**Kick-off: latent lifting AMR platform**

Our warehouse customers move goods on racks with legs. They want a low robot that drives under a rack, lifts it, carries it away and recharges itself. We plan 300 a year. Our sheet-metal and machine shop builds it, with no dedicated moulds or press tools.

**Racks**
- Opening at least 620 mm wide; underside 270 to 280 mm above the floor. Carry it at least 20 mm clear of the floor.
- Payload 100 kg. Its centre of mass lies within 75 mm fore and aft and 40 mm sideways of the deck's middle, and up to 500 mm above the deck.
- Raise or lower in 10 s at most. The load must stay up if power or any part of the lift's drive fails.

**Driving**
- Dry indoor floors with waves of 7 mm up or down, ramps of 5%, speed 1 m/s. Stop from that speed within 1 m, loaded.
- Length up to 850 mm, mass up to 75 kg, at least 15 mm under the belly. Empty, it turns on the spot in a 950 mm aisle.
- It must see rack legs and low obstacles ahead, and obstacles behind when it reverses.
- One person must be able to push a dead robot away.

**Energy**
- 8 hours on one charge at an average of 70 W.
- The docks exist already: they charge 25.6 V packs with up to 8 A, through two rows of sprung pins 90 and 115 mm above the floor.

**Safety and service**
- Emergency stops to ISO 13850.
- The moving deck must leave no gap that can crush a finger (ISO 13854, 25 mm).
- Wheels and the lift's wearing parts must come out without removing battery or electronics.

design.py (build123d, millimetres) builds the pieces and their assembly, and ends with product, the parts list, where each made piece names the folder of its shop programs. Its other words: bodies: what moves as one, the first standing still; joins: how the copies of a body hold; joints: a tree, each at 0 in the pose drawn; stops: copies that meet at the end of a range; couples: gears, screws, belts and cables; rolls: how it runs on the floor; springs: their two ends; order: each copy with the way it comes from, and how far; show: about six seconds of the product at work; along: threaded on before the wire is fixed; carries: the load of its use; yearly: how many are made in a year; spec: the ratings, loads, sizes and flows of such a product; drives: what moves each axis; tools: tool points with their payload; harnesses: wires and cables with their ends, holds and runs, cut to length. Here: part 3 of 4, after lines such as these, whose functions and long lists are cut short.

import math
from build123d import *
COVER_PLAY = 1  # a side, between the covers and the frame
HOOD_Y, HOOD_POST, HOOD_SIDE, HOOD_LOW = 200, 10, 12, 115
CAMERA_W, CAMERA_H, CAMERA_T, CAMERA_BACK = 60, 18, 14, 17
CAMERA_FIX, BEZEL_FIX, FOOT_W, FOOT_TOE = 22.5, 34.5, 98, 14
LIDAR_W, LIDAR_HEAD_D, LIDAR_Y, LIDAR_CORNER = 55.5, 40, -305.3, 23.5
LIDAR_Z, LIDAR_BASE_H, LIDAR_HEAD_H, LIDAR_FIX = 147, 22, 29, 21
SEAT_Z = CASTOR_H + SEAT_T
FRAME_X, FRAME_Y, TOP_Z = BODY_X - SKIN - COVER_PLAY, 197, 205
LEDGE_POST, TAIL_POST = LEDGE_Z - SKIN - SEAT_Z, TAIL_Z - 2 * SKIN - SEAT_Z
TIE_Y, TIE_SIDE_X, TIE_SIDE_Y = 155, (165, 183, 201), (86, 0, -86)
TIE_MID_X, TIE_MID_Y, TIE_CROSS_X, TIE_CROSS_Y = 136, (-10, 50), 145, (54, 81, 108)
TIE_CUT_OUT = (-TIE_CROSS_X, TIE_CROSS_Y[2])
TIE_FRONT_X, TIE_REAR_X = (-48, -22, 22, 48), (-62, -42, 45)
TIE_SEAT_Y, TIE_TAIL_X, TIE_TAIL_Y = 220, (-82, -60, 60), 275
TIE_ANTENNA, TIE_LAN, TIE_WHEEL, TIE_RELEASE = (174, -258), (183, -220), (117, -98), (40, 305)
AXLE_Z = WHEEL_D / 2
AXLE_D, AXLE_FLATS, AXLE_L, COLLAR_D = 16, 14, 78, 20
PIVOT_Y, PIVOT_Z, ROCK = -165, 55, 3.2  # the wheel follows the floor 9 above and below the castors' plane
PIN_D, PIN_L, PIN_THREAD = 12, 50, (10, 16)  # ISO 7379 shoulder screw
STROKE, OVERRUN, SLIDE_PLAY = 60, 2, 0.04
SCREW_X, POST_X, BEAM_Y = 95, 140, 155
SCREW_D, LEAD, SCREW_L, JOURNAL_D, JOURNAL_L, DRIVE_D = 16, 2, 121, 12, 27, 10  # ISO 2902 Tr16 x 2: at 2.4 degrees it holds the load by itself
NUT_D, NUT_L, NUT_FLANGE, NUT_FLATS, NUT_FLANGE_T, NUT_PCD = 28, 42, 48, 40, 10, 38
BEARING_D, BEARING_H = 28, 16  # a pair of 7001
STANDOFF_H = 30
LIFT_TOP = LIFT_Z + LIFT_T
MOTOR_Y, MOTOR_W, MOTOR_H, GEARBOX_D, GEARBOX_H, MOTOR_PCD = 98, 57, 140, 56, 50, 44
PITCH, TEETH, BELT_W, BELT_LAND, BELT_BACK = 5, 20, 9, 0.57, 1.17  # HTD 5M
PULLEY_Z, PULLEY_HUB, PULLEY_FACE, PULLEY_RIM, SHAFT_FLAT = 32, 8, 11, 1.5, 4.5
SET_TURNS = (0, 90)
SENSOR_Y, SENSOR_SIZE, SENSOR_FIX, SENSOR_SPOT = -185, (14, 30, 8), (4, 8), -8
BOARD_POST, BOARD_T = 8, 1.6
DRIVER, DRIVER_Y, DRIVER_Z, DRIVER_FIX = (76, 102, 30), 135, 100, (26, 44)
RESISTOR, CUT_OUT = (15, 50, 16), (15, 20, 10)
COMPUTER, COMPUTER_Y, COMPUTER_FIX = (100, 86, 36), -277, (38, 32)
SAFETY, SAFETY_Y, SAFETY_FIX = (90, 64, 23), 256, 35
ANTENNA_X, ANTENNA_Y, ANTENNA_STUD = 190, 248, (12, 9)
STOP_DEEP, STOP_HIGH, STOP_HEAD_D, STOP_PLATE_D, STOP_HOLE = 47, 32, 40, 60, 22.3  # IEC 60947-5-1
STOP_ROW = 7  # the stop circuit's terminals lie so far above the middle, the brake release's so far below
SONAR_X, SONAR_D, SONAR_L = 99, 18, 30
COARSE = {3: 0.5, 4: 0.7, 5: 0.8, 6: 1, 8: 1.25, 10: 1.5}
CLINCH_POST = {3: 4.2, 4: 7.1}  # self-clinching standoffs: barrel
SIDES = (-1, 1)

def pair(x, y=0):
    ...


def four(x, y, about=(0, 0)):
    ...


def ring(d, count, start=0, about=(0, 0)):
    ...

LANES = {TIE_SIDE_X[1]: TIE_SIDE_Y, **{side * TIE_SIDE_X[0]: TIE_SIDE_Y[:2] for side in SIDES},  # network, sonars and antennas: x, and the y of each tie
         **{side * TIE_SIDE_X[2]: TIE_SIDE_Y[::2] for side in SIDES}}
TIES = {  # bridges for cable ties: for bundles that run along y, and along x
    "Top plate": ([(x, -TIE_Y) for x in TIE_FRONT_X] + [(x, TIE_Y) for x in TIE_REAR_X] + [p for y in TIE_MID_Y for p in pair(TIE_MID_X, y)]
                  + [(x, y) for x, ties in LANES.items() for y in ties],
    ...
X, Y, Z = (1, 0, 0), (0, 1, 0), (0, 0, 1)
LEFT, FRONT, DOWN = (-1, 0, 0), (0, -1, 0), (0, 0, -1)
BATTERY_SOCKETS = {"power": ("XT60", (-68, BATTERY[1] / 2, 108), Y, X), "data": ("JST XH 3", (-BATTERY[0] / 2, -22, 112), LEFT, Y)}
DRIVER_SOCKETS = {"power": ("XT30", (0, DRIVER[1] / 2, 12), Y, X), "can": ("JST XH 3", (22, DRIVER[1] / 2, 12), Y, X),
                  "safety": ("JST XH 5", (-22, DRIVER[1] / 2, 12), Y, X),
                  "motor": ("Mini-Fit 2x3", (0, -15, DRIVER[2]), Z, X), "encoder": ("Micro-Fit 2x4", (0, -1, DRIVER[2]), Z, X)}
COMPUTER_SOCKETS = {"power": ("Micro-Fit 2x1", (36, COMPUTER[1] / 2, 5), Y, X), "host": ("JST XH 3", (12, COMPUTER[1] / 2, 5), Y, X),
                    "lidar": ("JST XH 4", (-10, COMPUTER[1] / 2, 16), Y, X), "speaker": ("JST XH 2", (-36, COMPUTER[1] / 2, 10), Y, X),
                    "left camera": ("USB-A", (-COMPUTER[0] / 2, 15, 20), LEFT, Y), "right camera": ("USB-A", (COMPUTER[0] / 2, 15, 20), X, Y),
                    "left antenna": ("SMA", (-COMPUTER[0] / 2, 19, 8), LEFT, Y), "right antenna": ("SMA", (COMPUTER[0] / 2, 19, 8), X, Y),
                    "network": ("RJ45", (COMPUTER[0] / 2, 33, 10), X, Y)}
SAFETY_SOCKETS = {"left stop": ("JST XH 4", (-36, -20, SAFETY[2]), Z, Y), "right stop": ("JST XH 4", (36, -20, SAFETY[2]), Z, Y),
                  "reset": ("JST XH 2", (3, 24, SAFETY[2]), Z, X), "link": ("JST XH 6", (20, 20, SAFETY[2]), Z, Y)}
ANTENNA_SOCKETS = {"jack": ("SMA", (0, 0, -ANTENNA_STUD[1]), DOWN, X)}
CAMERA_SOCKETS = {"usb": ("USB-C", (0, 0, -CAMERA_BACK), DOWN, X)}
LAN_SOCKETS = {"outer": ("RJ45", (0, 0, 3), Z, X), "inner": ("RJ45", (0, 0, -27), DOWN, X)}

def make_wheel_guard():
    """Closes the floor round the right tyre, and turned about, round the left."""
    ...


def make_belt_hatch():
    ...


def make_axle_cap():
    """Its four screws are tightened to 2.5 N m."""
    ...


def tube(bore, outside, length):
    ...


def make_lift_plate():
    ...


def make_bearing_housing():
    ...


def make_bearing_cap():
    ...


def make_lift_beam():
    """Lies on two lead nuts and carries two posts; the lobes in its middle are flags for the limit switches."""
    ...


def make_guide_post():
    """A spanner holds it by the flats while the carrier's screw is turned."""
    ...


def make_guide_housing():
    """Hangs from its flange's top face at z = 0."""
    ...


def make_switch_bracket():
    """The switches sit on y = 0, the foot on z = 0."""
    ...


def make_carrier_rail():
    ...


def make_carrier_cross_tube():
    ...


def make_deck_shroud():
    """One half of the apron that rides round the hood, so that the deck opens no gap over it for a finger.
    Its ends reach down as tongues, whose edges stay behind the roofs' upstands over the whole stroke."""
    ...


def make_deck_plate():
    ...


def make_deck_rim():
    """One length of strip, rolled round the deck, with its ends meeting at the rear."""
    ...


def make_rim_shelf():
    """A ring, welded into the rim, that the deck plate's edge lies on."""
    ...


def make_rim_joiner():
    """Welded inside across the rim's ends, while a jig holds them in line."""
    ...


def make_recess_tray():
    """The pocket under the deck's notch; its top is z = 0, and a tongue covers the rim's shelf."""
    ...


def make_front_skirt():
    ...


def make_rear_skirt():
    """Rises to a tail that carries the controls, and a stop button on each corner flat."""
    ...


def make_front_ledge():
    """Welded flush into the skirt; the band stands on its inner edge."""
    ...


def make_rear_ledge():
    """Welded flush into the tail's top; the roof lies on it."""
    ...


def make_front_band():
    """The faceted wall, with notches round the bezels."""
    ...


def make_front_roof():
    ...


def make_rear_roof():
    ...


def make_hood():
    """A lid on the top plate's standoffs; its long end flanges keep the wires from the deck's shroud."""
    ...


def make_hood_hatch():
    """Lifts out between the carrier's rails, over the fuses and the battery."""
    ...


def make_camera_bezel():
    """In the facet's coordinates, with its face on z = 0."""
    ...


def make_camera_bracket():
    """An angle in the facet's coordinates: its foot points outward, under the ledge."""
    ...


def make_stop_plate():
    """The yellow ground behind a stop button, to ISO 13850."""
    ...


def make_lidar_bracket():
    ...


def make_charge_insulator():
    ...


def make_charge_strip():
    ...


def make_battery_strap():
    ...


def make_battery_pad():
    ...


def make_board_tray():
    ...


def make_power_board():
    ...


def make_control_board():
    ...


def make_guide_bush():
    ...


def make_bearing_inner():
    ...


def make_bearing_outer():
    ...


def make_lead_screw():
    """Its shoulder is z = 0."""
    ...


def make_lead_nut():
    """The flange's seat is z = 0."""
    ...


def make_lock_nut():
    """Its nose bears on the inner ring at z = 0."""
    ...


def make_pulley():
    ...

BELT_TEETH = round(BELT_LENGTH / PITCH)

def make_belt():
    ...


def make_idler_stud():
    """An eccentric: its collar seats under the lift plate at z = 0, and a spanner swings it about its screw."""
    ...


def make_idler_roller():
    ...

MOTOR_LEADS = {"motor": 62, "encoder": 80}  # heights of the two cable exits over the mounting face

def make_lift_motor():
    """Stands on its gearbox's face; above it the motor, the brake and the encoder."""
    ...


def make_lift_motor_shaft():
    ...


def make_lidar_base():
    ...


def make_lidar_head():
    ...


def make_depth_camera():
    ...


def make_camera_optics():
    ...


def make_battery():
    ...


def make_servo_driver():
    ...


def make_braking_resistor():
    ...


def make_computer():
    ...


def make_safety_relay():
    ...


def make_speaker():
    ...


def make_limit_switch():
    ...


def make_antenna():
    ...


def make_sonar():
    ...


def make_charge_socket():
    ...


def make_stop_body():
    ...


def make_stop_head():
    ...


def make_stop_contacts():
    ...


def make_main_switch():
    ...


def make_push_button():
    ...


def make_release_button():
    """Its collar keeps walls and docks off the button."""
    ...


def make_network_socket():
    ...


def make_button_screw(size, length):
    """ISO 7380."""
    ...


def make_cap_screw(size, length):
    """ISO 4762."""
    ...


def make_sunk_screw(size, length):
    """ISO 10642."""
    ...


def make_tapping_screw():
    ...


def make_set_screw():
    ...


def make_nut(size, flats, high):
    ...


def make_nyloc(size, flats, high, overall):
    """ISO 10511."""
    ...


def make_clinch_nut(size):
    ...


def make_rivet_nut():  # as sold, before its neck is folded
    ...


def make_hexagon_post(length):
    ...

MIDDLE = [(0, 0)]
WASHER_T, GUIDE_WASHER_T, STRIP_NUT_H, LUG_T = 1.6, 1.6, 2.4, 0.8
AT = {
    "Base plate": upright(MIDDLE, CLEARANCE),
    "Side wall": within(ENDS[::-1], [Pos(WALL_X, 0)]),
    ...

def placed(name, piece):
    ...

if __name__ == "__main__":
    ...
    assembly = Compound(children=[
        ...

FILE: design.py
        *placed("Axle cap", make_axle_cap()),  # Axle cap
        *placed("Axle screw", make_cap_screw(5, 20)),  # Axle screw
        *placed("Wheel guard", make_wheel_guard()),  # Wheel guard
        *placed("Belt hatch", make_belt_hatch()),  # Belt hatch
        *placed("Belly screw", make_button_screw(4, 6)),  # Belly screw
        *placed("Lift standoff", make_nut(5, 10, STANDOFF_H)),  # Lift standoff
        *placed("Standoff screw", make_button_screw(5, 12)),  # Standoff screw
        *placed("Lift plate", make_lift_plate()),  # Lift plate
        *placed("Bearing housing", make_bearing_housing()),  # Bearing housing
        *placed("Bearing outer", make_bearing_outer()),  # Bearing outer
        *placed("Bearing inner", make_bearing_inner()),  # Bearing inner
        *placed("Bearing cap", make_bearing_cap()),  # Bearing cap
        *placed("Housing screw", make_button_screw(5, 30)),  # Housing screw
        *placed("Lead screw", make_lead_screw()),  # Lead screw
        *placed("Lead nut", make_lead_nut()),  # Lead nut
        *placed("Flange screw", make_cap_screw(5, 20)),  # Flange screw
        *placed("Lock nut", make_lock_nut()),  # Lock nut
        *placed("Pulley", make_pulley()),  # Pulley
        *placed("Set screw", make_set_screw()),  # Set screw
        *placed("Belt", make_belt()),  # Belt
        *placed("Idler stud", make_idler_stud()),  # Idler stud
        *placed("Idler roller", make_idler_roller()),  # Idler roller
        *placed("Idler screw", make_cap_screw(6, 35)),  # Idler screw
        *placed("Idler nut", make_clinch_nut(6)),  # Idler nut
        *placed("Lift motor", make_lift_motor()),  # Lift motor
        *placed("Lift motor shaft", make_lift_motor_shaft()),  # Lift motor shaft
        *placed("Motor screw", make_button_screw(5, 12)),  # Motor screw
        *placed("Lift beam", make_lift_beam()),  # Lift beam
        *placed("Guide post", make_guide_post()),  # Guide post
        *placed("Post foot screw", make_cap_screw(8, 20)),  # Post foot screw
        *placed("Post head washer", tube(8.4, 16, WASHER_T)),  # Post head washer
        *placed("Post head screw", make_cap_screw(8, 16)),  # Post head screw
        *placed("Guide housing", make_guide_housing()),  # Guide housing
        *placed("Guide bush", make_guide_bush()),  # Guide bush
        *placed("Guide washer", tube(4.3, 12, GUIDE_WASHER_T)),  # Guide washer
        *placed("Guide screw", make_button_screw(4, 12)),  # Guide screw
        *placed("Switch bracket", make_switch_bracket()),  # Switch bracket
        *placed("Switch bracket screw", make_button_screw(4, 8)),  # Switch bracket screw
        *placed("Limit switch", make_limit_switch()),  # Limit switch
        *placed("Limit switch screw", make_button_screw(3, 6)),  # Limit switch screw
        *placed("Carrier rail", make_carrier_rail()),  # Carrier rail
        *placed("Carrier cross tube", make_carrier_cross_tube()),  # Carrier cross tube
        *placed("Deck shroud", make_deck_shroud()),  # Deck shroud
        *placed("Shroud screw", make_button_screw(4, 6)),  # Shroud screw
        *placed("Deck plate", make_deck_plate()),  # Deck plate
        *placed("Deck screw", make_sunk_screw(5, 16)),  # Deck screw
        *placed("Rivet nut", make_rivet_nut()),  # Rivet nut
        *placed("Deck rim", make_deck_rim()),  # Deck rim
        *placed("Rim shelf", make_rim_shelf()),  # Rim shelf
        *placed("Rim joiner", make_rim_joiner()),  # Rim joiner
        *placed("Recess tray", make_recess_tray()),  # Recess tray
        *placed("Insert", tube(3, 4, -4)),  # Insert
        *placed("Rim screw", make_sunk_screw(3, 8)),  # Rim screw
        *placed("Front skirt", make_front_skirt()),  # Front skirt
        *placed("Rear skirt", make_rear_skirt()),  # Rear skirt
        *placed("Front ledge", make_front_ledge()),  # Front ledge
        *placed("Rear ledge", make_rear_ledge()),  # Rear ledge
        *placed("Post nut", make_nut(6, 10, 5.2)),  # Post nut
        *placed("Ledge post", make_hexagon_post(LEDGE_POST)),  # Ledge post
        *placed("Tail post", make_hexagon_post(TAIL_POST)),  # Tail post
        *placed("Ledge washer", tube(6.4, 12, WASHER_T)),  # Ledge washer
        *placed("Ledge screw", make_button_screw(6, 12)),  # Ledge screw
        *placed("Skirt shim", tube(4.3, 12, COVER_PLAY)),  # Skirt shim
        *placed("Skirt screw", make_button_screw(4, 6)),  # Skirt screw
        *placed("Front band", make_front_band()),  # Front band
        *placed("Front roof", make_front_roof()),  # Front roof
        *placed("Rear roof", make_rear_roof()),  # Rear roof
        *placed("Roof screw", make_button_screw(6, 12)),  # Roof screw
        *placed("Hood standoff", tube(4, CLINCH_POST[4], HOOD_POST)),  # Hood standoff
        *placed("Hood", make_hood()),  # Hood
        *placed("Hood screw", make_button_screw(4, 6)),  # Hood screw
        *placed("Hatch nut", make_clinch_nut(4)),  # Hatch nut
        *placed("Hood hatch", make_hood_hatch()),  # Hood hatch
        *placed("Hatch screw", make_button_screw(4, 6)),  # Hatch screw
        *placed("Camera bezel", make_camera_bezel()),  # Camera bezel
        *placed("Camera bracket", make_camera_bracket()),  # Camera bracket
        *placed("Depth camera", make_depth_camera()),  # Depth camera
        *placed("Camera optics", make_camera_optics()),  # Camera optics
        *placed("Camera screw", make_button_screw(3, 6)),  # Camera screw
        *placed("Bezel screw", make_tapping_screw()),  # Bezel screw
        *placed("Foot screw", make_button_screw(3, 6)),  # Foot screw
        *placed("Lidar bracket", make_lidar_bracket()),  # Lidar bracket
        *placed("Lidar bracket screw", make_button_screw(4, 6)),  # Lidar bracket screw
        *placed("Lidar base", make_lidar_base()),  # Lidar base
        *placed("Lidar head", make_lidar_head()),  # Lidar head

        *placed("Lidar screw", make_button_screw(3, 6)),  # Lidar screw
        *placed("Computer", make_computer()),  # Computer
        *placed("Computer screw", make_button_screw(4, 8)),  # Computer screw
        *placed("Speaker", make_speaker()),  # Speaker
        *placed("Speaker screw", make_button_screw(4, 6)),  # Speaker screw
        *placed("Battery", make_battery()),  # Battery
        *placed("Battery pad", make_battery_pad()),  # Battery pad
        *placed("Battery strap", make_battery_strap()),  # Battery strap
        *placed("Strap screw", make_button_screw(4, 10)),  # Strap screw
        *placed("Board tray", make_board_tray()),  # Board tray
        *placed("Tray screw", make_button_screw(4, 6)),  # Tray screw
        *placed("Tray nut", make_clinch_nut(4)),  # Tray nut
        *placed("Board standoff", tube(3, CLINCH_POST[3], BOARD_POST)),  # Board standoff
        *placed("Power board", make_power_board()),  # Power board
        *placed("Control board", make_control_board()),  # Control board
        *placed("Board screw", make_button_screw(3, 6)),  # Board screw
        *placed("Servo driver", make_servo_driver()),  # Servo driver
        *placed("Driver screw", make_sunk_screw(4, 10)),  # Driver screw
        *placed("Braking resistor", make_braking_resistor()),  # Braking resistor
        *placed("Resistor screw", make_button_screw(3, 6)),  # Resistor screw
        *placed("Safety relay", make_safety_relay()),  # Safety relay
        *placed("Safety relay screw", make_button_screw(4, 10)),  # Safety relay screw
        *placed("Stop plate", make_stop_plate()),  # Stop plate
        *placed("Stop body", make_stop_body()),  # Stop body
        *placed("Stop head", make_stop_head()),  # Stop head
        *placed("Stop ring", tube(22, 29, 6)),  # Stop ring
        *placed("Stop contacts", make_stop_contacts()),  # Stop contacts
        *placed("Main switch", make_main_switch()),  # Main switch
        *placed("Reset button", make_push_button()),  # Reset button
        *placed("Reset nut", make_nut(16, 19, 3)),  # Reset nut
        *placed("Release button", make_release_button()),  # Release button
        *placed("Release nut", make_nut(16, 19, 3)),  # Release nut
        *placed("Charge socket", make_charge_socket()),  # Charge socket
        *placed("Charge socket nut", make_nut(20, 24, 4)),  # Charge socket nut
        *placed("Sonar", make_sonar()),  # Sonar
        *placed("Sonar nut", make_nut(SONAR_D, 24, 4)),  # Sonar nut
        *placed("Network socket", make_network_socket()),  # Network socket
        *placed("Network nut", make_nut(20, 24, 4)),  # Network nut
        *placed("Antenna", make_antenna()),  # Antenna
        *placed("Antenna nut", make_nut(ANTENNA_STUD[0], 17, 2.5)),  # Antenna nut
        *placed("Charge insulator", make_charge_insulator()),  # Charge insulator
        *placed("Insulator screw", make_button_screw(3, 8)),  # Insulator screw
        *placed("Charge strip", make_charge_strip()),  # Charge strip
        *placed("Strip screw", make_sunk_screw(3, 16)),  # Strip screw
        *placed("Strip nut", make_nut(3, 5.5, STRIP_NUT_H)),  # Strip nut
        *placed("Lug nut", make_nyloc(3, 5.5, STRIP_NUT_H, 4)),  # Lug nut
        *placed("Insulator nut", make_clinch_nut(3)),  # Insulator nut
    ])


# ---------------------------------------------------------------- the product

def copies(name, *numbers):
    """The names of a piece's copies: all, or those with these numbers."""
    return [f"{name}-{k}" for k in numbers or range(1, len(AT[name]) + 1)]


def share(name, k, parts):
    """The k-th of so many equal shares of a piece's copies, counted from 1."""
    each = len(AT[name]) // parts
    return copies(name)[(k - 1) * each:k * each]


def made(material, finish, *names, **more):
    return {name: {"folder": name.lower().replace(" ", "_"), "material": material, "finish": finish, **more} for name in names}


def standard(size, *names, **more):
    return {name: {"bought": size, **more} for name in names}


def unit(name, material, finish, grams, threads=None):
    return {"bought": name, "material": material, "finish": finish, "grams": grams, **({"threads": threads} if threads else {})}


def thread(d, z0, z1, spots=MIDDLE, male=False, pitch=None):
    return [{"male": male, "d": d, "pitch": pitch or COARSE[d], "from": [*p, z0], "to": [*p, z1]} for p in spots]


WHITE, BLACK, FRAME_PAINT = "#ecebe8 paint", "#232323 paint", "#3a3c40 paint"
HUB = "hub servo motor 24 V 200 W, 170 x 45 solid tyre, two sealed ball bearings, 1024-line encoder, spring brake"
CASTOR = "swivel castor, top plate 77 x 67, 75 x 32 polyurethane, 80 kg"
LEAD_SCREW = "trapezoidal lead screw Tr16 x 2 with bronze flange nut, greased, thread 121 long, one end machined"
BEARING = "matched pair of sealed angular contact ball bearings 7001 DB, 12 x 28 x 16"
GEARMOTOR = "brushless servo gearmotor 24 V 100 W 3000 rpm, planetary gearbox 10:1, spring brake, encoder"
IDLER = "smooth belt idler 30 x 11 with ball bearings on an eccentric for M6, throw 3.5"
LIDAR = "time-of-flight lidar 360 degrees, 5 V 2 W, with its motor"
CAMERA = "depth camera module, USB 5 V 2 W"
STOP = "emergency stop button 22 mm with a one-piece 3 NC contact block, 40 mm twist head, 32 high"
RESET = "panel push button 16 mm, momentary, 3 A"
COUPLER = "RJ45 panel coupler M20"
ANTENNA = "stub antenna 2.4 and 5 GHz, M12 stud with SMA jack"
RELEASE = "panel push button 16 mm with guard collar, momentary, 3 A"
INLET = "panel charging socket M20, two recessed pins, keyed, 10 A"
SONAR = "ultrasonic range sensor M18, 30 to 1500 mm, 60 degree cone, 5 V, NPN pulse output"

PIECES = {
    **made("mild steel S235", FRAME_PAINT, "Base plate", "Side wall", "Front seat", "Rear seat", "Seat gusset", "Top plate", "Carrier rail", "Carrier cross tube",
           "Inner pivot eye", "Outer pivot eye", "Rocker boss", "Spring cup"),
    **made("structural steel S355", FRAME_PAINT, "Rocker arm"),
    **made("spring steel", "blackened steel", "Wheel spring"),
    **made("steel DC01", FRAME_PAINT, "Wheel guard", "Belt hatch", "Mudguard", "Well cheek"),
    **made("mild steel S235", "zinc steel", "Axle cap", "Bearing cap", "Lift beam"),
    **made("steel DC01", "zinc steel", "Battery tray", "Battery strap", "Switch bracket"),
    **made("steel DC01", WHITE, "Front skirt", "Rear skirt", "Front ledge", "Rear ledge", "Front band", "Front roof"),
    **made("steel DC01", "yellow paint", "Stop plate"),
    **made("steel C45", "chrome", "Guide post"),
    **made("aluminium 6061-T6", "aluminium", "Axle block", "Spring rod", "Lift plate", "Bearing housing", "Guide housing"),
    **made("aluminium 6061-T6", BLACK, "Deck plate"),
    **made("aluminium 6061-T6", WHITE, "Rim shelf", "Rim joiner"),
    **made("aluminium 5052-H32", WHITE, "Deck rim", "Hood", "Hood hatch", "Deck shroud", "Rear roof"),
    **made("aluminium 5052-H32", "aluminium", "Camera bracket", "Lidar bracket", "Board tray"),
    **made("copper", "nickel", "Charge strip"),
    **made("acetal (POM)", "black plastic", "Charge insulator"),
    **made("ABS", "#0c0c0c plastic", "Recess tray"),
    **made("ABS", "#ecebe8 plastic", "Camera bezel"),
    **made("foam", "black rubber", "Battery pad"),
    **made("FR4", "green", "Power board", "Control board"),
    "Hub stator": unit(HUB, "steel", "grey steel", 1700),
    "Hub rotor": unit(HUB, "aluminium", "black paint", 1300),
    "Hub tyre": unit(HUB, "rubber", "black rubber", 380),
    "Castor plate": unit(CASTOR, "zinc steel", "zinc steel", 153),
    "Castor fork": unit(CASTOR, "zinc steel", "zinc steel", 200),
    "Castor wheel": unit(CASTOR, "TPU", "black rubber", 125),
    # The trapezoidal thread is drawn plain
    "Lead screw": unit(LEAD_SCREW, "steel C45", "bright steel", 205, thread(SCREW_D, 0, SCREW_L, male=True, pitch=LEAD) + thread(JOURNAL_D, -JOURNAL_L, 2 - BEARING_H, male=True, pitch=1)),
    "Lead nut": unit(LEAD_SCREW, "bronze", "bronze, brass-coloured", 230, thread(SCREW_D, -NUT_FLANGE_T, NUT_L - NUT_FLANGE_T, pitch=LEAD)),
    "Bearing inner": unit(BEARING, "bearing steel", "bright steel", 14),
    "Bearing outer": unit(BEARING, "bearing steel", "bright steel", 28),
    "Lock nut": unit("bearing lock nut M12 x 1 with nose, 17 across flats", "steel", "black steel", 9, thread(JOURNAL_D, -10.5, 0, pitch=1)),
    "Pulley": unit("timing pulley HTD 5M, 20 teeth, 9 mm belt, bore 10", "aluminium 6061", "aluminium", 32,
                   [{"male": False, "d": 4, "pitch": COARSE[4], "from": [*ring(DRIVE_D, 1, turn)[0], PULLEY_HUB / 2], "to": [*ring(23, 1, turn)[0], PULLEY_HUB / 2]} for turn in SET_TURNS]),
    "Belt": {**unit(f"timing belt HTD 5M, 9 wide, endless, {BELT_TEETH * PITCH} long, {BELT_TEETH} teeth", "rubber", "black rubber", 41), "flexible": True},
    "Idler stud": unit(IDLER, "steel", "black steel", 45),
    "Idler roller": unit(IDLER, "steel", "bright steel", 35),
    "Lift motor": unit(GEARMOTOR, "steel", "black paint", 1650, thread(5, 0, 10, ring(MOTOR_PCD, 4, 45))),
    "Lift motor shaft": unit(GEARMOTOR, "steel", "bright steel", 30),
    "Pivot screw": unit("shoulder screw 12 x 50, M10, ISO 7379, 12.9", "alloy steel 12.9", "blackened steel", 67, thread(PIN_THREAD[0], -3, -PIN_THREAD[1], male=True)),
    "Guide washer": unit("heavy washer DIN 7349 M4, 4.3 x 12 x 1.6, 200 HV, zinc steel", "steel", "zinc steel", 1.24),
    "Bump washer": unit("rubber washer 14 x 24 x 4, NBR 70 Shore A", "rubber NBR", "black rubber", 1.5),
    "Skirt shim": unit("self-adhesive nylon washer 4.3 x 12 x 1", "PA6", "black plastic", 0.11),
    "Pivot bush": unit("flanged sintered bush 12 x 18 x 20, flange 24 x 3", "sintered bronze SINT-A50, oil-soaked", "bronze, brass-coloured", 22.6),
    "Guide bush": unit("sintered bronze bush 20 x 26 x 25", "sintered bronze SINT-A50, oil-soaked", "bronze, brass-coloured", 36),
    "Lift standoff": unit("hexagon standoff M5 x 30, 10 across flats, steel", "steel", "zinc steel", 16, thread(5, 0, STANDOFF_H)),
    "Rivet nut": unit("blind rivet nut M5, reduced head, sheet 0.5-3, steel", "zinc steel", "zinc steel", 1.64, thread(5, -6.4, -11.9)),
    "Ledge post": unit("male-female hexagon standoff M6 x 25 + 10, 10 across flats, brass", "brass", "brass", 18, thread(6, LEDGE_POST, LEDGE_POST - 12) + thread(6, 0, -10, male=True)),
    "Tail post": unit("male-female hexagon standoff M6 x 70 + 10, 10 across flats, brass", "brass", "brass", 51, thread(6, TAIL_POST, TAIL_POST - 12) + thread(6, 0, -10, male=True)),
    "Limit switch": unit("inductive proximity switch 30 x 14 x 8, range 4 mm, 5 to 24 V, NPN", "PBT", "#e07818 plastic", 12, thread(3, 0, 6, pair(*SENSOR_FIX))),
    "Lidar base": unit(LIDAR, "aluminium", "black paint", 75, thread(3, 0, 6, four(LIDAR_FIX, LIDAR_FIX))),
    "Lidar head": unit(LIDAR, "PC", "black plastic", 30),
    "Depth camera": unit(CAMERA, "aluminium", "#d8dade paint", 30, thread(3, -CAMERA_BACK, 6 - CAMERA_BACK, pair(CAMERA_FIX))),
    "Camera optics": unit(CAMERA, "PC", "black plastic", 1),
    "Computer": unit("fanless navigation computer 12 V 18 W with Wi-Fi", "aluminium", "dark grey paint", 380, thread(4, 0, 5, four(*COMPUTER_FIX))),
    "Speaker": unit("boxed speaker 8 ohm 2 W", "ABS", "black plastic", 18),
    "Battery": unit("LiFePO4 battery pack 25.6 V 25 Ah, 30 A, 60 A peak, with protection board (BMS), fuse, thermistor and handle", "ABS", "#1f6fc0 plastic", 6000),
    "Servo driver": unit("brushless servo driver 24 V 10 A, 20 A peak, CANopen, two-channel safe torque off, brake output with its own supply", "aluminium", "#26456e paint", 290, thread(4, 0, 8, four(*DRIVER_FIX))),
    "Braking resistor": unit("aluminium-clad braking resistor 3.3 ohm 50 W, 500 W for 5 s, with thermal cut-out 130 C, NC, manual reset", "aluminium", "gold", 42),
    "Safety relay": unit("two-channel safety relay module 24 V, three force-guided self-monitored contacts of 3 A, monitored reset", "PA6", "yellow plastic", 150, thread(4, 0, 8, pair(SAFETY_FIX))),
    "Stop body": unit(STOP, "pa6", "black plastic", 14, thread(22, -13, -0.5, male=True, pitch=1.5)),
    "Stop head": unit(STOP, "pa6", "red plastic", 9),
    "Stop ring": unit(STOP, "pa6", "grey plastic", 4, thread(22, 0, 6, pitch=1.5)),
    "Stop contacts": unit(STOP, "pa6", "grey plastic", 28),
    "Main switch": unit("snap-in rocker switch 31 x 25, cut-out 28.5 x 22, 1-pole, 20 A 28 V DC", "pa6", "black plastic", 14),
    "Reset button": unit(RESET, "aluminium", "blue paint", 10, thread(16, -16, 0, male=True, pitch=1)),
    "Reset nut": unit(RESET, "brass", "nickel", 3, thread(16, 0, 3, pitch=1)),
    "Release button": unit(RELEASE, "aluminium", "black paint", 14, thread(16, -16, 0, male=True, pitch=1)),
    "Release nut": unit(RELEASE, "brass", "nickel", 3, thread(16, 0, 3, pitch=1)),
    "Charge socket": unit(INLET, "pa6", "black plastic", 10, thread(20, -20, 0, male=True, pitch=1)),
    "Charge socket nut": unit(INLET, "pa6", "black plastic", 1, thread(20, 0, 4, pitch=1)),
    "Sonar": unit(SONAR, "PBT", "black plastic", 14, thread(SONAR_D, -SONAR_L, 0, male=True, pitch=1)),
    "Sonar nut": unit(SONAR, "PBT", "black plastic", 1, thread(SONAR_D, 0, 4, pitch=1)),
    "Network socket": unit(COUPLER, "pa6", "black plastic", 12, thread(20, -27, 0, male=True, pitch=1)),
    "Network nut": unit(COUPLER, "pa6", "black plastic", 1, thread(20, 0, 4, pitch=1)),
    "Antenna": unit(ANTENNA, "TPU", "black plastic", 12, thread(ANTENNA_STUD[0], -ANTENNA_STUD[1], 0, male=True, pitch=1)),
    "Antenna nut": unit(ANTENNA, "brass", "nickel", 2, thread(ANTENNA_STUD[0], 0, 2.5, pitch=1)),
    **standard("ISO7380 M3x6", "Limit switch screw", "Camera screw", "Lidar screw", "Board screw", "Resistor screw"),
    **standard("ISO7380 M3x6", "Foot screw", finish="zinc steel"),
    **standard("ISO7380 M3x8", "Insulator screw"),
    **standard("ISO7380 M4x6", "Skirt screw", "Hood screw", "Hatch screw", "Lidar bracket screw", "Speaker screw", "Tray screw", "Shroud screw",
               "Belly screw"),
    **standard("ISO7380 M4x8", "Switch bracket screw", "Computer screw", "Top plate screw"),
    **standard("ISO7380 M4x10", "Safety relay screw", "Strap screw"),
    **standard("ISO7380 M4x12", "Guide screw"),
    **standard("ISO7380 M5x12", "Standoff screw", "Motor screw"),
    **standard("ISO7380 M5x30", "Housing screw"),
    **standard("ISO7380 M6x16", "Rod screw", finish="zinc steel"),
    **standard("ISO7380 M6x12", "Roof screw", "Ledge screw", "Castor screw", finish="zinc steel"),
    **standard("ISO4762 M5x20", "Flange screw", "Axle screw"),
    **standard("ISO4762 M6x35", "Idler screw"),
    **standard("ISO4762 M8x16", "Post head screw"),
    **standard("ISO4762 M8x20", "Post foot screw"),
    **standard("ISO4762 M8x40", "Block screw"),
    **standard("ISO10642 M3x8", "Rim screw", finish="blackened steel"),
    **standard("ISO10642 M3x16", "Strip screw", finish="brass"),
    **standard("ISO10642 M4x10", "Driver screw"),
    **standard("ISO10642 M5x16", "Deck screw", finish="blackened steel"),
    **standard("ISO4026 M4x6", "Set screw"),
    **standard("TAPPING 2.9x9.5", "Bezel screw"),
    **standard("ISO4032 M3", "Strip nut", finish="brass"),
    **standard("ISO4032 M6", "Post nut"),
    **standard("ISO10511 M3", "Lug nut"),
    **standard("CLINCH M3", "Insulator nut"),
    **standard("CLINCH M4", "Tray nut", "Hatch nut"),
    **standard("CLINCH M6", "Castor nut", "Idler nut"),
    **standard("ISO7089 M6", "Ledge washer"),
    **standard("ISO7089 M8", "Post head washer"),
    **standard("FOOT 20x5", "Buffer"),
    **standard("INSERT M3x4", "Insert"),
    **standard("STANDOFF M3x8", "Board standoff"),
    **standard("STANDOFF M4x10", "Hood standoff"),
}

HANDS = {1: "left", 2: "right"}
CORNERS = (1, 2, 3, 4)
SEATS = {1: "Front seat-1", 2: "Rear seat-1"}
LIFTED = ("Lead nut", "Flange screw", "Lift beam", "Guide post", "Post foot screw", "Post head washer", "Post head screw", "Carrier rail", "Carrier cross tube",
          "Deck shroud", "Shroud screw", "Rivet nut", "Deck plate", "Deck screw", "Deck rim", "Rim shelf", "Rim joiner", "Recess tray", "Insert", "Rim screw")
ROCKING = ("Rocker arm", "Rocker boss", "Spring cup", "Axle block", "Block screw", "Axle cap", "Axle screw", "Hub stator")

# The buttons and the main switch move as sold, and are drawn at rest on the frame
BODIES = {
    "frame": ["Base plate-1"],
    "deck": [copy for name in LIFTED for copy in copies(name)],
    **{f"{hand} rocker": [*[copy for name in ROCKING for copy in share(name, k, 2)], *copies("Pivot bush", k, k + 2)] for k, hand in HANDS.items()},
    **{f"{hand} wheel": [f"Hub rotor-{k}", f"Hub tyre-{k}"] for k, hand in HANDS.items()},
    **{f"screw {k}": [f"{name}-{k}" for name in ("Lead screw", "Bearing inner", "Lock nut", "Pulley")] + share("Set screw", k, 5) for k in CORNERS},
    "lift motor": ["Lift motor shaft-1", "Pulley-5", *share("Set screw", 5, 5)],
    **{f"idler {k}": [f"Idler roller-{k}"] for k in HANDS},
    **{f"swivel {k}": [f"Castor fork-{k}"] for k in CORNERS},
    **{f"castor {k}": [f"Castor wheel-{k}"] for k in CORNERS},
    "scanner": ["Lidar head-1"],
}


def place(copy):
    name, _, k = copy.rpartition("-")
    return AT[name][int(k) - 1]


def point(copy, at=(0, 0, 0)):
    """A point of a copy, in the product's coordinates."""
    return [round(v, 3) for v in (place(copy) * Pos(at)).position]


def way(copy, along=Z):
    """A direction of a copy, in the product's coordinates."""
    return [round(v, 6) for v in (place(copy) * Pos(along)).position - place(copy).position]


def hinge(name, on, copy, axis):
    return {"name": name, "type": "hinge", "on": on, "moves": name, "at": point(copy), "axis": axis}


JOINTS = [
    {"name": "lift", "type": "slide", "on": "frame", "moves": "deck", "at": point("Guide post-1"), "axis": Z, "range": [-OVERRUN, STROKE + OVERRUN]},
    *[{**hinge(f"{hand} rocker", "frame", f"Rocker boss-{k}", X), "range": [-ROCK, ROCK]} for k, hand in HANDS.items()],
    *[hinge(f"{hand} wheel", f"{hand} rocker", f"Hub rotor-{k}", X) for k, hand in HANDS.items()],
    *[hinge(f"screw {k}", "frame", f"Bearing inner-{k}", Z) for k in CORNERS],
    hinge("lift motor", "frame", "Lift motor shaft-1", Z),
    *[hinge(f"idler {k}", "frame", f"Idler roller-{k}", Z) for k in HANDS],
    *[hinge(f"swivel {k}", "frame", f"Castor fork-{k}", Z) for k in CORNERS],
    *[hinge(f"castor {k}", f"swivel {k}", f"Castor wheel-{k}", X) for k in CORNERS],
    hinge("scanner", "frame", "Lidar head-1", Z),
]

# Power runs the other way: the motor's belt turns the four screws, and each screw raises its nut
COUPLES = [
    *[{"follows": f"screw {k}", "drive": "lift", "ratio": -360 / LEAD, "between": [f"Lead screw-{k}", f"Lead nut-{k}"], "unit": True} for k in CORNERS],
    *[{"follows": f"screw {k}", "drive": "screw 1", "between": [f"Pulley-{k}", "Pulley-1"], "belt": "Belt-1"} for k in CORNERS[1:]],
    {"follows": "lift motor", "drive": "screw 1", "between": ["Pulley-5", "Pulley-1"], "belt": "Belt-1"},
    *[{"follows": f"idler {k}", "drive": "screw 1", "between": [f"Idler roller-{k}", "Pulley-1"], "belt": "Belt-1", "crossed": True} for k in HANDS],
]

JOINS = [
    # Stitch welds, not whole seams: MIG in frame and carrier, TIG from inside on the covers
    *[[copy, "Base plate-1", "weld"] for copy in ("Side wall-1", "Side wall-2", "Front seat-1", "Rear seat-1")],
    *[[seat, wall, "weld"] for seat in SEATS.values() for wall in copies("Side wall")],
    *[[gusset, seat, "weld"] for k, seat in SEATS.items() for gusset in share("Seat gusset", k, 2)],
    *[[copy, "Base plate-1", "weld"] for name in ("Inner pivot eye", "Outer pivot eye", "Mudguard", "Well cheek") for copy in copies(name)],
    *[[f"Mudguard-{k}", f"{name}-{k}", "weld"] for k in HANDS for name in ("Well cheek", "Side wall")],
    *[[f"{name}-{k}", f"Rocker arm-{k}", "weld"] for k in HANDS for name in ("Rocker boss", "Spring cup")],
    *[[cross, rail, "weld"] for cross in copies("Carrier cross tube") for rail in copies("Carrier rail")],
    ["Front ledge-1", "Front skirt-1", "weld"], ["Front band-1", "Front ledge-1", "weld"], ["Front roof-1", "Front band-1", "weld"], ["Rear ledge-1", "Rear skirt-1", "weld"],
    ["Rim shelf-1", "Deck rim-1", "weld"], ["Rim joiner-1", "Deck rim-1", "weld"],
    ["Rim shelf-1", "Deck plate-1", "glue"],  # a bead of MS polymer all round the shelf
    # The bushes are sold 0.03 to 0.05 over their H7 seats, and drawn at their nominal size
    *[[bush, f"Rocker boss-{k}", "press"] for k in HANDS for bush in copies("Pivot bush", k, k + 2)],
    *[[f"Guide bush-{k}", f"Guide housing-{k}", "press"] for k in CORNERS],
    # Clinched: the sheet flows into an undercut in each shank
    *[[post, "Board tray-1", "press"] for post in copies("Board standoff")],
    *[[post, "Top plate-1", "press"] for post in copies("Hood standoff")],
    *[[nut, seat, "press"] for k, seat in SEATS.items() for nut in share("Castor nut", k, 2)],
    *[[nut, "Lift plate-1", "press"] for nut in copies("Idler nut")],
    *[[nut, "Hood-1", "press"] for nut in copies("Hatch nut")],
    *[[nut, f"Battery strap-{k}", "press"] for k in HANDS for nut in share("Tray nut", k, 2)],
    *[[nut, "Rear skirt-1", "press"] for nut in copies("Insulator nut")],
    *[[insert, "Recess tray-1", "press"] for insert in copies("Insert")],  # knurled and melted in
    *[[nut, f"Carrier rail-{k}", "crimp"] for k in HANDS for nut in copies("Rivet nut", k, k + 2)],  # set as blind rivets
    *[[shim, f"Side wall-{k}", "glue"] for k in HANDS for shim in share("Skirt shim", k, 2)],
    *[[f"Battery pad-{k}", f"Battery strap-{k}", "glue"] for k in HANDS],
    *[[buffer, "Base plate-1", "glue"] for buffer in copies("Buffer")],
    *[[f"Bump washer-{k}", f"Spring rod-{k}", "glue"] for k in HANDS],
    ["Main switch-1", "Rear skirt-1", "snap"],
    *[[f"Stop contacts-{k}", f"Stop body-{k}", "snap"] for k in HANDS],
]


def put(names, source=Z, travel=250):
    """One step: a copy, a group, several copies, or all copies of a piece."""
    return {"put": copies(names) if isinstance(names, str) and names in AT else [names] if isinstance(names, str) else names, "from": source, "travel": travel}


def drive_in(names, travel=25):
    """Steps that bring fasteners in, each along its own axis."""
    ways = {}
    for copy in copies(names) if isinstance(names, str) else names:
        ways.setdefault(tuple(way(copy)), []).append(copy)
    return [put(alike, axis, travel) for axis, alike in ways.items()]


def group(name, first, *steps):
    return {"group": name, "steps": [{"put": [first]}, *steps]}


def castor_unit(k):
    return put([f"Castor plate-{k}", f"Castor fork-{k}", f"Castor wheel-{k}"], DOWN, 120)


def wheel_unit(k):
    name, inward = f"rocker unit {k}", way(f"Hub stator-{k}")
    return [group(name, f"Rocker arm-{k}", put(f"Rocker boss-{k}", inward, 30), put(f"Spring cup-{k}"), *drive_in(copies("Pivot bush", k, k + 2))),
            put(f"@{name}"), *drive_in([f"Pivot screw-{k}"], 70), put(f"Axle block-{k}", inward, 40), *drive_in(share("Block screw", k, 2), 50),
            put(f"Wheel spring-{k}"), group(f"rod {k}", f"Spring rod-{k}", put(f"Bump washer-{k}", DOWN, 70)),
            put(f"@rod {k}"), *drive_in([f"Rod screw-{k}"]),  # with the rocker on its buffer, 90 N hold the rod down
            put([f"Hub stator-{k}", f"Hub rotor-{k}", f"Hub tyre-{k}"], DOWN, 200),
            put(f"Axle cap-{k}", DOWN, 90), *drive_in(share("Axle screw", k, 2), 90), put(f"Wheel guard-{k}", DOWN, 50)]


def beam_unit(k):
    name = f"beam unit {k}"
    return [group(name, f"Lift beam-{k}", *[put([f"Lead nut-{n}", f"Lead screw-{n}"], DOWN, 130) for n in (2 * k - 1, 2 * k)],
                  *drive_in(share("Flange screw", k, 2)), put(share("Guide post", k, 2)), *drive_in(share("Post foot screw", k, 2)),
                  put(share("Bearing cap", k, 2), DOWN, 70), *[put([f"Bearing inner-{n}", f"Bearing outer-{n}"], DOWN, 70) for n in (2 * k - 1, 2 * k)],
                  put(share("Bearing housing", k, 2), DOWN, 70), put(share("Lock nut", k, 2), DOWN, 50)),
            put(f"@{name}"), *drive_in(share("Housing screw", k, 2), 60)]


def camera_unit(k):
    name, outward = f"camera unit {k}", way(f"Camera bezel-{k}")
    return [group(name, f"Camera bracket-{k}", put([f"Depth camera-{k}", f"Camera optics-{k}"], outward, 50), *drive_in(share("Camera screw", k, 2)),
                  put(f"Camera bezel-{k}", outward, 50), *drive_in(share("Bezel screw", k, 2))),
            put(f"@{name}", way(f"Camera bezel-{k}", DOWN), 40)]


def stop_unit(k):
    inward = way(f"Stop plate-{k}", DOWN)
    return [*drive_in([f"Stop plate-{k}"]), put([f"Stop body-{k}", f"Stop head-{k}"], way(f"Stop plate-{k}"), 60),
            put(f"Stop ring-{k}", inward, 30), put(f"Stop contacts-{k}", inward, 30)]


# Every screw in a metal thread, the set screws and the bearing lock nuts get medium thread locker
ORDER = [
    {"put": ["Base plate-1"]}, put("Outer pivot eye"), put("Inner pivot eye"),  # a jig pin holds each pair of eyes in line
    put("Mudguard"), put("Well cheek"), put("Front seat"), put("Rear seat"), put("Side wall-1", LEFT, 60), put("Side wall-2", X, 60), put("Seat gusset", DOWN, 90),
    *drive_in("Castor nut"), *map(castor_unit, CORNERS), *drive_in("Castor screw"), put("Buffer"), *drive_in("Skirt shim"),
    put("Ledge post"), put("Tail post"), *drive_in("Post nut"),
    *[{"put": [f"Servo driver-{k}"], "path": [[-5 * side, 0, 0], [0, 0, 25], [-55 * side, 0, 0]]} for k, side in zip(HANDS, SIDES)], *drive_in(["Servo driver-3"], 60),
    *drive_in("Driver screw", 60), *drive_in("Braking resistor", 60), *drive_in("Resistor screw", 60),
    *wheel_unit(1), *wheel_unit(2),
    put("Lift standoff"), *drive_in(share("Standoff screw", 1, 2)),
    # The four nuts are run down to their lower stops, which levels them, before the belt goes on
    group("lift", "Lift plate-1", put("Switch bracket"), *drive_in("Switch bracket screw"), put("Limit switch", Y, 30), *drive_in("Limit switch screw"),
          *drive_in("Idler nut"), *[put([f"Idler stud-{k}", f"Idler roller-{k}"], DOWN, 40) for k in HANDS], *drive_in("Idler screw", 40),
          *beam_unit(1), *beam_unit(2), put(["Lift motor-1", "Lift motor shaft-1"]), *drive_in("Motor screw", 50),
          put("Pulley", DOWN, 40), *drive_in("Set screw", 10), {"put": ["Belt-1"], "in_place": "wound"}),  # endless, slipped on with the idlers slack
    put("@lift"), *drive_in(share("Standoff screw", 2, 2), 200),
    put("Belt hatch", DOWN, 30), *drive_in("Belly screw"), put("Battery tray"), put("Battery"),
    *[step for k in HANDS for step in (group(f"strap {k}", f"Battery strap-{k}", *drive_in(share("Tray nut", k, 2)), put(f"Battery pad-{k}", DOWN, 30)), put(f"@strap {k}"))],
    *drive_in("Strap screw"),
    group("tray", "Board tray-1", put("Board standoff", DOWN, 20)), put("@tray"), *drive_in("Tray screw"),
    put("Power board"), put("Control board"), *drive_in("Board screw"),
    *[step for k in CORNERS for step in (group(f"guide {k}", f"Guide housing-{k}", put(f"Guide bush-{k}", DOWN, 40)), put(f"@guide {k}"))],
    group("top", "Top plate-1", put("Hood standoff", DOWN, 20)), put("@top"), *drive_in("Top plate screw"),
    put("Guide washer"), *drive_in("Guide screw"),  # with the lift run up, so that the beams hold the housings against the top plate
    put("Computer"), *drive_in("Computer screw"), put("Speaker"), *drive_in("Speaker screw"),
    group("lidar", "Lidar bracket-1", put(["Lidar base-1", "Lidar head-1"]), *drive_in("Lidar screw")), put("@lidar"), *drive_in("Lidar bracket screw"),
    put("Safety relay"), *drive_in("Safety relay screw"),
    group("tail", "Rear skirt-1", put("Rear ledge"), *drive_in("Insulator nut"), put("Charge insulator", Y, 30), *drive_in("Insulator screw"), put("Charge strip", Y, 30),
          *drive_in("Strip screw"), *drive_in("Strip nut"), *drive_in("Lug nut"), *stop_unit(1), *stop_unit(2),
          *[step for name in ("Sonar", "Sonar nut", "Charge socket", "Charge socket nut", "Network socket", "Network nut", "Reset button", "Reset nut",
                              "Release button", "Release nut", "Main switch") for step in drive_in(name, 40)]),
    put("@tail", Y, 400),
    group("nose", "Front skirt-1", put("Front ledge"), put("Front band"), put("Front roof"), *camera_unit(1), *camera_unit(2), *drive_in("Foot screw")), put("@nose"),
    put("Ledge washer"), *drive_in("Ledge screw"), *drive_in("Skirt screw"),
    group("lid", "Rear roof-1", put("Antenna"), *drive_in("Antenna nut")), put("@lid"), *drive_in("Roof screw"),
    group("hood", "Hood-1", *drive_in("Hatch nut")), put("@hood"), *drive_in("Hood screw"), put("Hood hatch"), *drive_in("Hatch screw"),
    group("carrier", "Carrier rail-1", put("Carrier cross tube", X, 40), put("Carrier rail-2", X, 40), put("Rivet nut"), put("Deck shroud", DOWN, 40), *drive_in("Shroud screw")),
    put("@carrier"), put("Post head washer"), *drive_in("Post head screw", 50),
    group("recess", "Recess tray-1", put("Insert")),
    group("deck", "Deck rim-1", put("Rim shelf"), put("Rim joiner", FRONT, 30), put("@recess"), put("Deck plate"), *drive_in("Rim screw")), put("@deck"), *drive_in("Deck screw"),
]

# Wiring
# Rails
#   BAT     battery, 25.6 V, 30 A, 45 A for seconds, behind a 40 A fuse
#   DRIVE   BAT through a 40 A relay that closes after the precharge, 25 A: a 15 A fuse to each driver, a 5 A fuse to the braking resistor;
#           the resistor's thermal cut-out lies in the relay's coil circuit, and the control board can drop the relay too
#   ON      BAT through a 5 A fuse and the main switch, 3 A: the converters, the precharge and the brakes
#   BRAKE   the wheels' brakes, 2 A fuse, 0.8 A: ON through the safety relay's third contact, or BAT through both stop buttons and the release button
#           LIFT_BRAKE, 1 A fuse, 0.4 A: through that contact alone
#   +24V    converter, 0.5 A, 21.5 V when the pack is empty: safety relay, safe torque off, the drive relay's coil
#   +12V    converter, 3 A, of which 2.2 A are used: computer, which feeds lidar, cameras and speaker
#   +5V     converter, 0.3 A: control board and the brake chopper's comparator
#           SENSOR_5V, 0.35 A resettable fuse on the control board, 0.08 A: limit switches and sonars
#   DOCK    charging strips, 29.2 V 8 A, and INLET, the charging socket: each through an ideal diode, then a 10 A fuse to BAT
# Loads
#   hub motors            drivers 1 and 2: "wheel motor", one cable for phases and brake, one for the encoder
#   lift motor            driver 3: "Lift motor" and "Lift encoder"
#   drivers               control board, by "driver CAN"; "driver safety" brings both channels of safe torque off, and the brake's supply
#   limit switches, BMS   control board: "limit" and "Battery data"
#   sonars                control board: "sonar"; sonars and limit switches take 5 V on JST PH plugs, and the data leads have JST XH
#   lidar, cameras        computer: "Lidar" and the USB cables
#   stop buttons, reset   safety relay, which by "Safety link" takes torque and brake supply from all three drivers
#   release button        power board: "Switches", in series with each stop button's third contact; only while it is held, and both stops are out,
#                         it frees the wheels' brakes and drops the safety relay, with the main switch on or off
#   braking resistor      power board: "Braking resistor" and "Resistor cut-out"

def terminal(copy, by, at, out, row=X, **more):
    return {"on": copy, "by": by, "at": point(copy, at), "out": way(copy, out), "row": way(copy, row), **more}


def plug(copy, socket):
    tables = {"Battery": BATTERY_SOCKETS, "Servo driver": DRIVER_SOCKETS, "Computer": COMPUTER_SOCKETS, "Safety relay": SAFETY_SOCKETS,
              "Depth camera": CAMERA_SOCKETS, "Network socket": LAN_SOCKETS, "Antenna": ANTENNA_SOCKETS}
    return terminal(copy, *tables[copy.rpartition("-")[0]][socket])


def power(ref):
    return {"board": "Power board-1", "ref": ref}


def control(ref):
    return {"board": "Control board-1", "ref": ref, "keyed": "label"}


def tie(spot, d):
    """A bundle of this diameter, tied to the bridge at this place: under the top plate, or on top of the others."""
    name = next(name for name, (along, across) in TIES.items() if spot in along + across)
    off = d / 2 + 0.3
    z = {"Top plate": TOP_Z - off, "Lift plate": LIFT_TOP + off, "Front seat": SEAT_Z + off, "Rear seat": SEAT_Z + off}[name]
    return {"tie": f"{name}-1", "at": [*spot, z], "along": X if spot in TIES[name][1] else Y}


def wires(size, *leads):
    """Leads are net, pin, pin, colour and amps."""
    return {"wires": [[net, f"a.{a}", f"b.{b}", f"{size} {colour}", amps] for net, a, b, colour, amps in leads]}


def cable(kind, d, *cores, **more):
    """Cores are net, colour and amps, from pin 1 onward."""
    listed = [[net, str(pin), str(pin), colour, amps] for pin, (net, colour, amps) in enumerate(cores, 1)]
    return {"cables": [{"kind": kind, "d": d, "from": "a", "to": "b", **({"cores": listed} if cores else {}), **more}]}


def run(start, course, end, cuts, holds):
    """A run by way of points and ties, with its free lengths; the ties are added to holds."""
    via = [start, next(cuts)]
    for step in course:
        if isinstance(step, dict):
            holds[f"tie {len(holds) + 1}"] = step
            via += [f"tie {len(holds)}", next(cuts)]
        else:
            via.append(list(step))
    return [*via, end]


def harness(name, a, course, b, conductors, cover=None, after="@tail"):
    """One run from a to b; its free lengths are in CUTS."""
    holds = {}
    via = run("a", course, "b", iter(CUTS[name]), holds)
    return {"name": name, "after": after, "ends": {"a": a, "b": b}, "holds": holds, "runs": [{"via": via, "cover": cover} if cover else via], **conductors}


def forked(name, a, trunk, forks, ends, branches, leads, after="@tail"):
    """A trunk from a to the hold "fork", and branches (start, course, end) onward."""
    cuts, holds = iter(CUTS[name]), dict(forks)
    runs = [run(*branch, cuts, holds) for branch in (("a", trunk, "fork"), *branches)]
    return {"name": name, "after": after, "ends": {"a": a, **ends}, "holds": holds, "runs": runs, "wires": leads}


def motor_cables(k, amps):
    """A motor's own two cables, by the socket of driver k that they go to."""
    phases = [(f"M{k}_{net}", colour, amps) for net, colour in (("U", "yellow"), ("V", "green"), ("W", "blue"))]
    brake = [(f"M{k}_{net}", colour, 0.4) for net, colour in (("BRAKE+", "red"), ("BRAKE-", "black"))]
    signals = [(f"M{k}_{net}", colour, 0.1) for net, colour in zip(("5V", "0V", "A", "B", "HALL_U", "HALL_V", "HALL_W", "NTC"),
                                                                   ("red", "black", "white", "grey", "yellow", "green", "blue", "brown"))]
    return {"motor": cable("5x0.75 silicone cable", 6, *phases, *brake), "encoder": cable("8x0.08 screened robot cable", 4.2, *signals)}


def wheel_harness(name, k):
    """A hub motor's cables lie in a loop, and are tied together on the lift plate."""
    cuts, ends, runs, cables = iter(CUTS[name]), {}, [], []
    for (socket, kind), x in zip(motor_cables(k, 7).items(), (-3, 3.5)):
        lead = f"{socket} lead"
        ends.update({lead: terminal(f"Hub stator-{k}", "lead", (x, 0, AXLE_L), Z, Y), socket: plug(f"Servo driver-{k}", socket)})
        runs += [[lead, next(cuts), [SIDES[k - 1] * 102, -34, AXLE_Z + x], "tie"], ["tie", next(cuts), socket]]
        cables.append({**kind["cables"][0], "from": lead, "to": socket})
    return {"name": name, "after": "Strap screw-4", "ends": ends, "holds": {"tie": tie(pair(*TIE_WHEEL)[k - 1], 10)}, "runs": runs, "cables": cables}


def driver_harnesses(name, k, power_course, safety_course, can_course):
    """The three leads from the boards to driver k."""
    driver = f"Servo driver-{k}"
    brake = [("BRAKE", "red", 0.4), (f"COIL{k}", "blue", 0.4)] if k in HANDS else [("LIFT_BRAKE", "red", 0.4)]  # the lift's has no release wire
    safety = [("STO1", "orange", 0.02), ("STO2", "violet", 0.02), ("GND", "black", 0.04), *brake]
    return [
        harness(f"{name} driver power", power(f"J{3 + k}"), power_course, plug(driver, "power"),
                wires("AWG16 silicone", ("GND", 1, 1, "black", 10), (f"DRIVE{k}", 2, 2, "red", 10))),
        harness(f"{name} driver safety", power(f"J{10 + k}"), safety_course, plug(driver, "safety"),
                wires("AWG24", *[(net, pin, pin, colour, amps) for pin, (net, colour, amps) in enumerate(safety, 1)])),
        harness(f"{name} driver CAN", control(f"J{1 + k}"), can_course, plug(driver, "can"),
                wires("AWG26", ("CAN_H", 1, 1, "yellow", 0.05), ("CAN_L", 2, 2, "green", 0.05), ("GND", 3, 3, "black", 0.05)), "twisted"),
    ]


def lane(x, d):
    """From the rear seat under the hood's flange, wide of the lift beam's end, and forward under the top plate."""
    wide = math.copysign(max(abs(x), POST_X + 36), x)
    return [tie((x, TIE_SEAT_Y), d), (wide, 180, 114), (wide, 140, 165), *[tie((x, y), d) for y in LANES[x]]]


def sensor_cable(net):
    return cable("3x0.08 cable", 2.6, ("SENSOR_5V", "brown", 0.02), ("GND", "blue", 0.02), (net, "black", 0.01))


def side_harnesses(k):
    """What the left and the right side each have."""
    s, hand, name = SIDES[k - 1], HANDS[k], HANDS[k].title()
    channels = [(f"STOP{k}_{pin}", pin, pin, colour, 0.03) for pin, colour in enumerate(("orange", "orange", "violet", "violet"), 1)]
    safety, supply, can = [(s * TIE_CROSS_X, -y) for y in TIE_CROSS_Y]
    aerial_x = s * TIE_SIDE_X[2]
    return [
        *driver_harnesses(name, k, [tie(supply, 5.8)], [tie(safety, 3.8)], [tie(can, 2.5)]),
        wheel_harness(f"{name} wheel motor", k),
        harness(f"{name} stop", terminal(f"Stop contacts-{k}", "ferrule", (0, STOP_ROW, -STOP_DEEP), DOWN, pitch=8), [(s * 75, 238, 152)], plug("Safety relay-1", f"{hand} stop"),
                wires("AWG22", *channels)),
        harness(f"{name} sonar", terminal(f"Sonar-{k}", "lead", (0, 0, -SONAR_L), DOWN), [(s * 104, 305, 128), (s * 130, 278, 110), (s * 164, 260, 107), *lane(s * TIE_SIDE_X[0], 2.6), (s * 110, -66, 185)],
                control(f"J{9 + k}"), sensor_cable(f"SONAR{k}")),
        harness(f"{name} camera", plug(f"Depth camera-{k}", "usb"), [(s * 84, -238, 148), (s * 106, -223, 146), (s * 130, -240, 136), (s * 113, -261, 125)],
                plug("Computer-1", f"{hand} camera"), cable("USB cable", 3.5, amps=0.5)),
        harness(f"{name} antenna", plug(f"Antenna-{k}", "jack"),
                [(s * 186, 262, 128), (s * 198, 268, 112), *lane(aerial_x, 1.8), (aerial_x, -185, 116), tie((aerial_x, -TIE_SEAT_Y), 1.8), tie(pair(*TIE_ANTENNA)[k - 1], 1.8)],
                plug("Computer-1", f"{hand} antenna"), cable("coax RG178", 1.8)),
    ]


def limit_harness(name, k, net, course):
    return harness(name, terminal(f"Limit switch-{k}", "lead", (SENSOR_SIZE[0] / 2, 0, SENSOR_SIZE[2] / 2), X, Y), [*course, tie((TIE_FRONT_X[k - 1], -TIE_Y), 2.6)],
                   control(f"J{4 + k}"), sensor_cable(net))


def astern(k, d):
    """From the power board over the rear lift beam, and under the hood's flange to the rear seat."""
    x, seat_x = TIE_REAR_X[k], TIE_TAIL_X[k]
    return [(x, 90, 201), tie((x, TIE_Y), d), (x, 184, 172), ((x + seat_x) / 2, 188, 118), tie((seat_x, TIE_SEAT_Y), d)]


def release_contact(k):
    return terminal(f"Stop contacts-{k}", "ferrule", (0, -STOP_ROW, -STOP_DEEP), DOWN, pitch=8)


def strip_ring(k):
    return {"on": f"Strip screw-{k}", "by": "ring M3", "at": point(f"Strip nut-{k}", (0, 0, STRIP_NUT_H)), "out": LEFT, "row": FRONT}

CUTS = {  # free lengths from end to end, tie by tie
    "Battery power": [130], "Battery data": [140], "Switches": [125, 145, 60, 105, 90, 135, 130, 140], "Charge": [125, 145, 60, 90, 65, 105, 100], "Board link": [40],
    "Left driver power": [100, 120], "Left driver safety": [75, 165], "Left driver CAN": [115, 105], "Left wheel motor": [125, 100, 125, 110],
    "Left stop": [140], "Left sonar": [165, 180, 90, 175], "Left camera": [170], "Left antenna": [105, 180, 180, 180, 55, 115],
    "Right driver power": [100, 120], "Right driver safety": [75, 130], "Right driver CAN": [115, 120], "Right wheel motor": [125, 100, 125, 110],
    "Right stop": [140], "Right sonar": [165, 180, 90, 180], "Right camera": [170], "Right antenna": [105, 180, 180, 180, 55, 115],
    "Lift driver power": [100, 120], "Lift driver safety": [115, 125], "Lift driver CAN": [140, 65, 135], "Lift motor": [180], "Lift encoder": [180],
    "Braking resistor": [105, 65, 160], "Resistor cut-out": [130, 130], "Lower limit": [140, 60], "Upper limit": [60, 60], "Safety link": [130, 140, 110], "Reset": [85],
    "Computer power": [130, 145], "Host link": [60, 150], "Lidar": [100], "Speaker": [85], "Network": [190, 178, 90, 90, 180, 135],
}

HARNESSES = [
    harness("Battery power", plug("Battery-1", "power"), [(-70, 90, 160), (-78, 74, 203)], power("J1"), wires("AWG12 silicone", ("GND", 1, 1, "black", 30), ("PACK", 2, 2, "red", 30))),
    harness("Battery data", plug("Battery-1", "data"), [(-118, -62, 155), (-105, -84, 180)], control("J8"),
            wires("AWG26", ("BMS_TX", 1, 1, "white", 0.01), ("BMS_RX", 2, 2, "green", 0.01), ("GND", 3, 3, "black", 0.01)), "twisted"),
    forked("Switches", power("J2"), astern(1, 4.2), {"fork": tie((TIE_TAIL_X[1], TIE_TAIL_Y), 4.2)},
           {"main": terminal("Main switch-1", "spade 6.3", (0, 0, -24), DOWN, pitch=10), "release": terminal("Release button-1", "solder", (0, 0, -24), DOWN, pitch=5),
            "left": release_contact(1), "right": release_contact(2)},
           [("fork", [], "main"), ("fork", [], "release"), ("fork", [(-70, 292, 126), (-108, 262, 137)], "left"),
            ("fork", [(-45, 303, 107), tie(TIE_RELEASE, 3.2), (108, 264, 132)], "right")],
           [["FUSED", "a.1", "main.2", "AWG20 red", 3], ["ON", "a.3", "main.1", "AWG20 orange", 3],
            ["FUSED", "a.2", "left.1", "AWG20 red", 1], ["LEFT_OUT", "left.2", "right.1", "AWG20 brown", 1],
            ["BOTH_OUT", "right.2", "release.2", "AWG20 white", 1], ["RELEASE", "a.4", "release.1", "AWG20 blue", 1]]),
    forked("Charge", power("J3"), astern(0, 7), {"fork": tie((TIE_TAIL_X[0], TIE_TAIL_Y), 7), "strips": {"at": [-68, 335, 112], "along": Y}},
           {"inlet": terminal("Charge socket-1", "solder", (0, 0, -20), DOWN, pitch=8), "minus": strip_ring(1), "plus": strip_ring(3)},
           [("fork", [], "inlet"), ("fork", [], "strips"), ("strips", [(-55, 351, 101), (-35, 356, 90)], "minus"), ("strips", [(-45, 355, 114)], "plus")],
           [["GND", "a.1", "minus.1", "AWG16 silicone black", 8], ["DOCK", "a.2", "plus.1", "AWG16 silicone red", 8],
            ["INLET", "a.3", "inlet.1", "AWG16 silicone orange", 8], ["GND", "a.4", "inlet.2", "AWG16 silicone black", 8]]),
    harness("Board link", power("J9"), [], control("J1"), wires("AWG26", *[(net, pin, pin, colour, 0.3) for pin, (net, colour) in enumerate(
        (("+5V", "red"), ("GND", "black"), ("V_DOCK", "white"), ("V_STO", "yellow"), ("V_BAT", "green"), ("V_DRIVE", "blue"),
         ("V_DUMP", "grey"), ("DRIVE_OFF", "orange")), 1)])),
    *side_harnesses(1), *side_harnesses(2),
    *driver_harnesses("Lift", 3, [tie((TIE_CROSS_X, TIE_CROSS_Y[1]), 5.8)], [(108, 95, 202), tie((TIE_CROSS_X, TIE_CROSS_Y[2]), 3.4)],
                      [(118, -50, 188), *[tie((TIE_MID_X, y), 2.5) for y in TIE_MID_Y], (178, 96, 180)]),
    *[harness(f"Lift {socket}", terminal("Lift motor-1", "lead", (MOTOR_W / 2 + 5, 0, MOTOR_LEADS[socket]), X, Y), [], plug("Servo driver-3", socket), kind, after="Strap screw-4")
      for socket, kind in motor_cables(3, 5).items()],
    harness("Braking resistor", power("J7"), [*[tie((-TIE_MID_X, y), 4.6) for y in TIE_MID_Y], (-200, 115, 176)], terminal("Braking resistor-1", "lead", (0, RESISTOR[1] / 2, RESISTOR[2] / 2), Y, pitch=5),
            wires("AWG18 silicone", ("BRAKING", 1, 1, "white", 4), ("DUMP", 2, 2, "white", 4))),  # 9.5 A while it brakes
    harness("Resistor cut-out", power("J14"), [(-112, 60, 196), tie(TIE_CUT_OUT, 2.8)], terminal("Braking resistor-1", "lead", (0, CUT_OUT[1] / 2, RESISTOR[2] + CUT_OUT[2] / 2), Y, pitch=5),
            wires("AWG22 silicone", ("K1_HIGH", 1, 1, "brown", 0.05), ("+24V", 2, 2, "red", 0.05))),
    limit_harness("Lower limit", 1, "LIFT_DOWN", [(-36, -186, 122), (-48, -187, 175)]),
    limit_harness("Upper limit", 2, "LIFT_UP", [(-27, -184, 193)]),
    harness("Safety link", power("J10"), [*astern(2, 4.5), (58, 262, 138)], plug("Safety relay-1", "link"),
            wires("AWG22", ("SAFE_24V", 1, 1, "red", 0.2), ("GND", 2, 2, "black", 0.2), ("STO1", 3, 3, "orange", 0.06), ("STO2", 4, 4, "violet", 0.06),
                  ("ON", 5, 5, "brown", 1.2), ("RUN", 6, 6, "grey", 1.2))),
    harness("Reset", terminal("Reset button-1", "solder", (0, 0, -24), DOWN, pitch=5), [], plug("Safety relay-1", "reset"),
            wires("AWG24", ("RESET_1", 2, 1, "blue", 0.03), ("RESET_2", 1, 2, "blue", 0.03))),
    harness("Computer power", power("J8"), [(35, -90, 203), tie((TIE_FRONT_X[3], -TIE_Y), 3.5), (46, -185, 175), (40, -188, 118)], plug("Computer-1", "power"),
            wires("AWG20", ("+12V", 1, 1, "yellow", 2.2), ("GND", 2, 2, "black", 2.2))),
    harness("Host link", control("J7"), [tie((TIE_FRONT_X[2], -TIE_Y), 2.5), (24, -186, 178), (22, -191, 116)], plug("Computer-1", "host"),
            wires("AWG26", ("HOST_TX", 1, 1, "white", 0.01), ("HOST_RX", 2, 2, "green", 0.01), ("GND", 3, 3, "black", 0.01)), "twisted"),
    harness("Lidar", terminal("Lidar base-1", "lead", (0, LIDAR_W / 2, 6), Y), [(-6, -235, 152), (-10, -216, 134)], plug("Computer-1", "lidar"),
            wires("AWG26", ("LIDAR_5V", 1, 1, "red", 0.4), ("LIDAR_0V", 2, 2, "black", 0.4), ("LIDAR_TX", 3, 3, "yellow", 0.01), ("LIDAR_RX", 4, 4, "green", 0.01)), "twisted"),
    harness("Speaker", terminal("Speaker-1", "lead", (19, 8, 9), X, Y), [(-52, -212, 112)], plug("Computer-1", "speaker"),
            wires("AWG26", ("SPEAKER+", 1, 1, "red", 0.5), ("SPEAKER-", 2, 2, "black", 0.5)), "twisted"),
    harness("Network", plug("Network socket-1", "inner"), [(100, 280, 124), (165, 268, 115), *lane(TIE_LAN[0], 3.8), (TIE_LAN[0], -185, 118), tie(TIE_LAN, 3.8)],
            plug("Computer-1", "network"), cable("Cat6 slim patch cable", 3.8)),
]
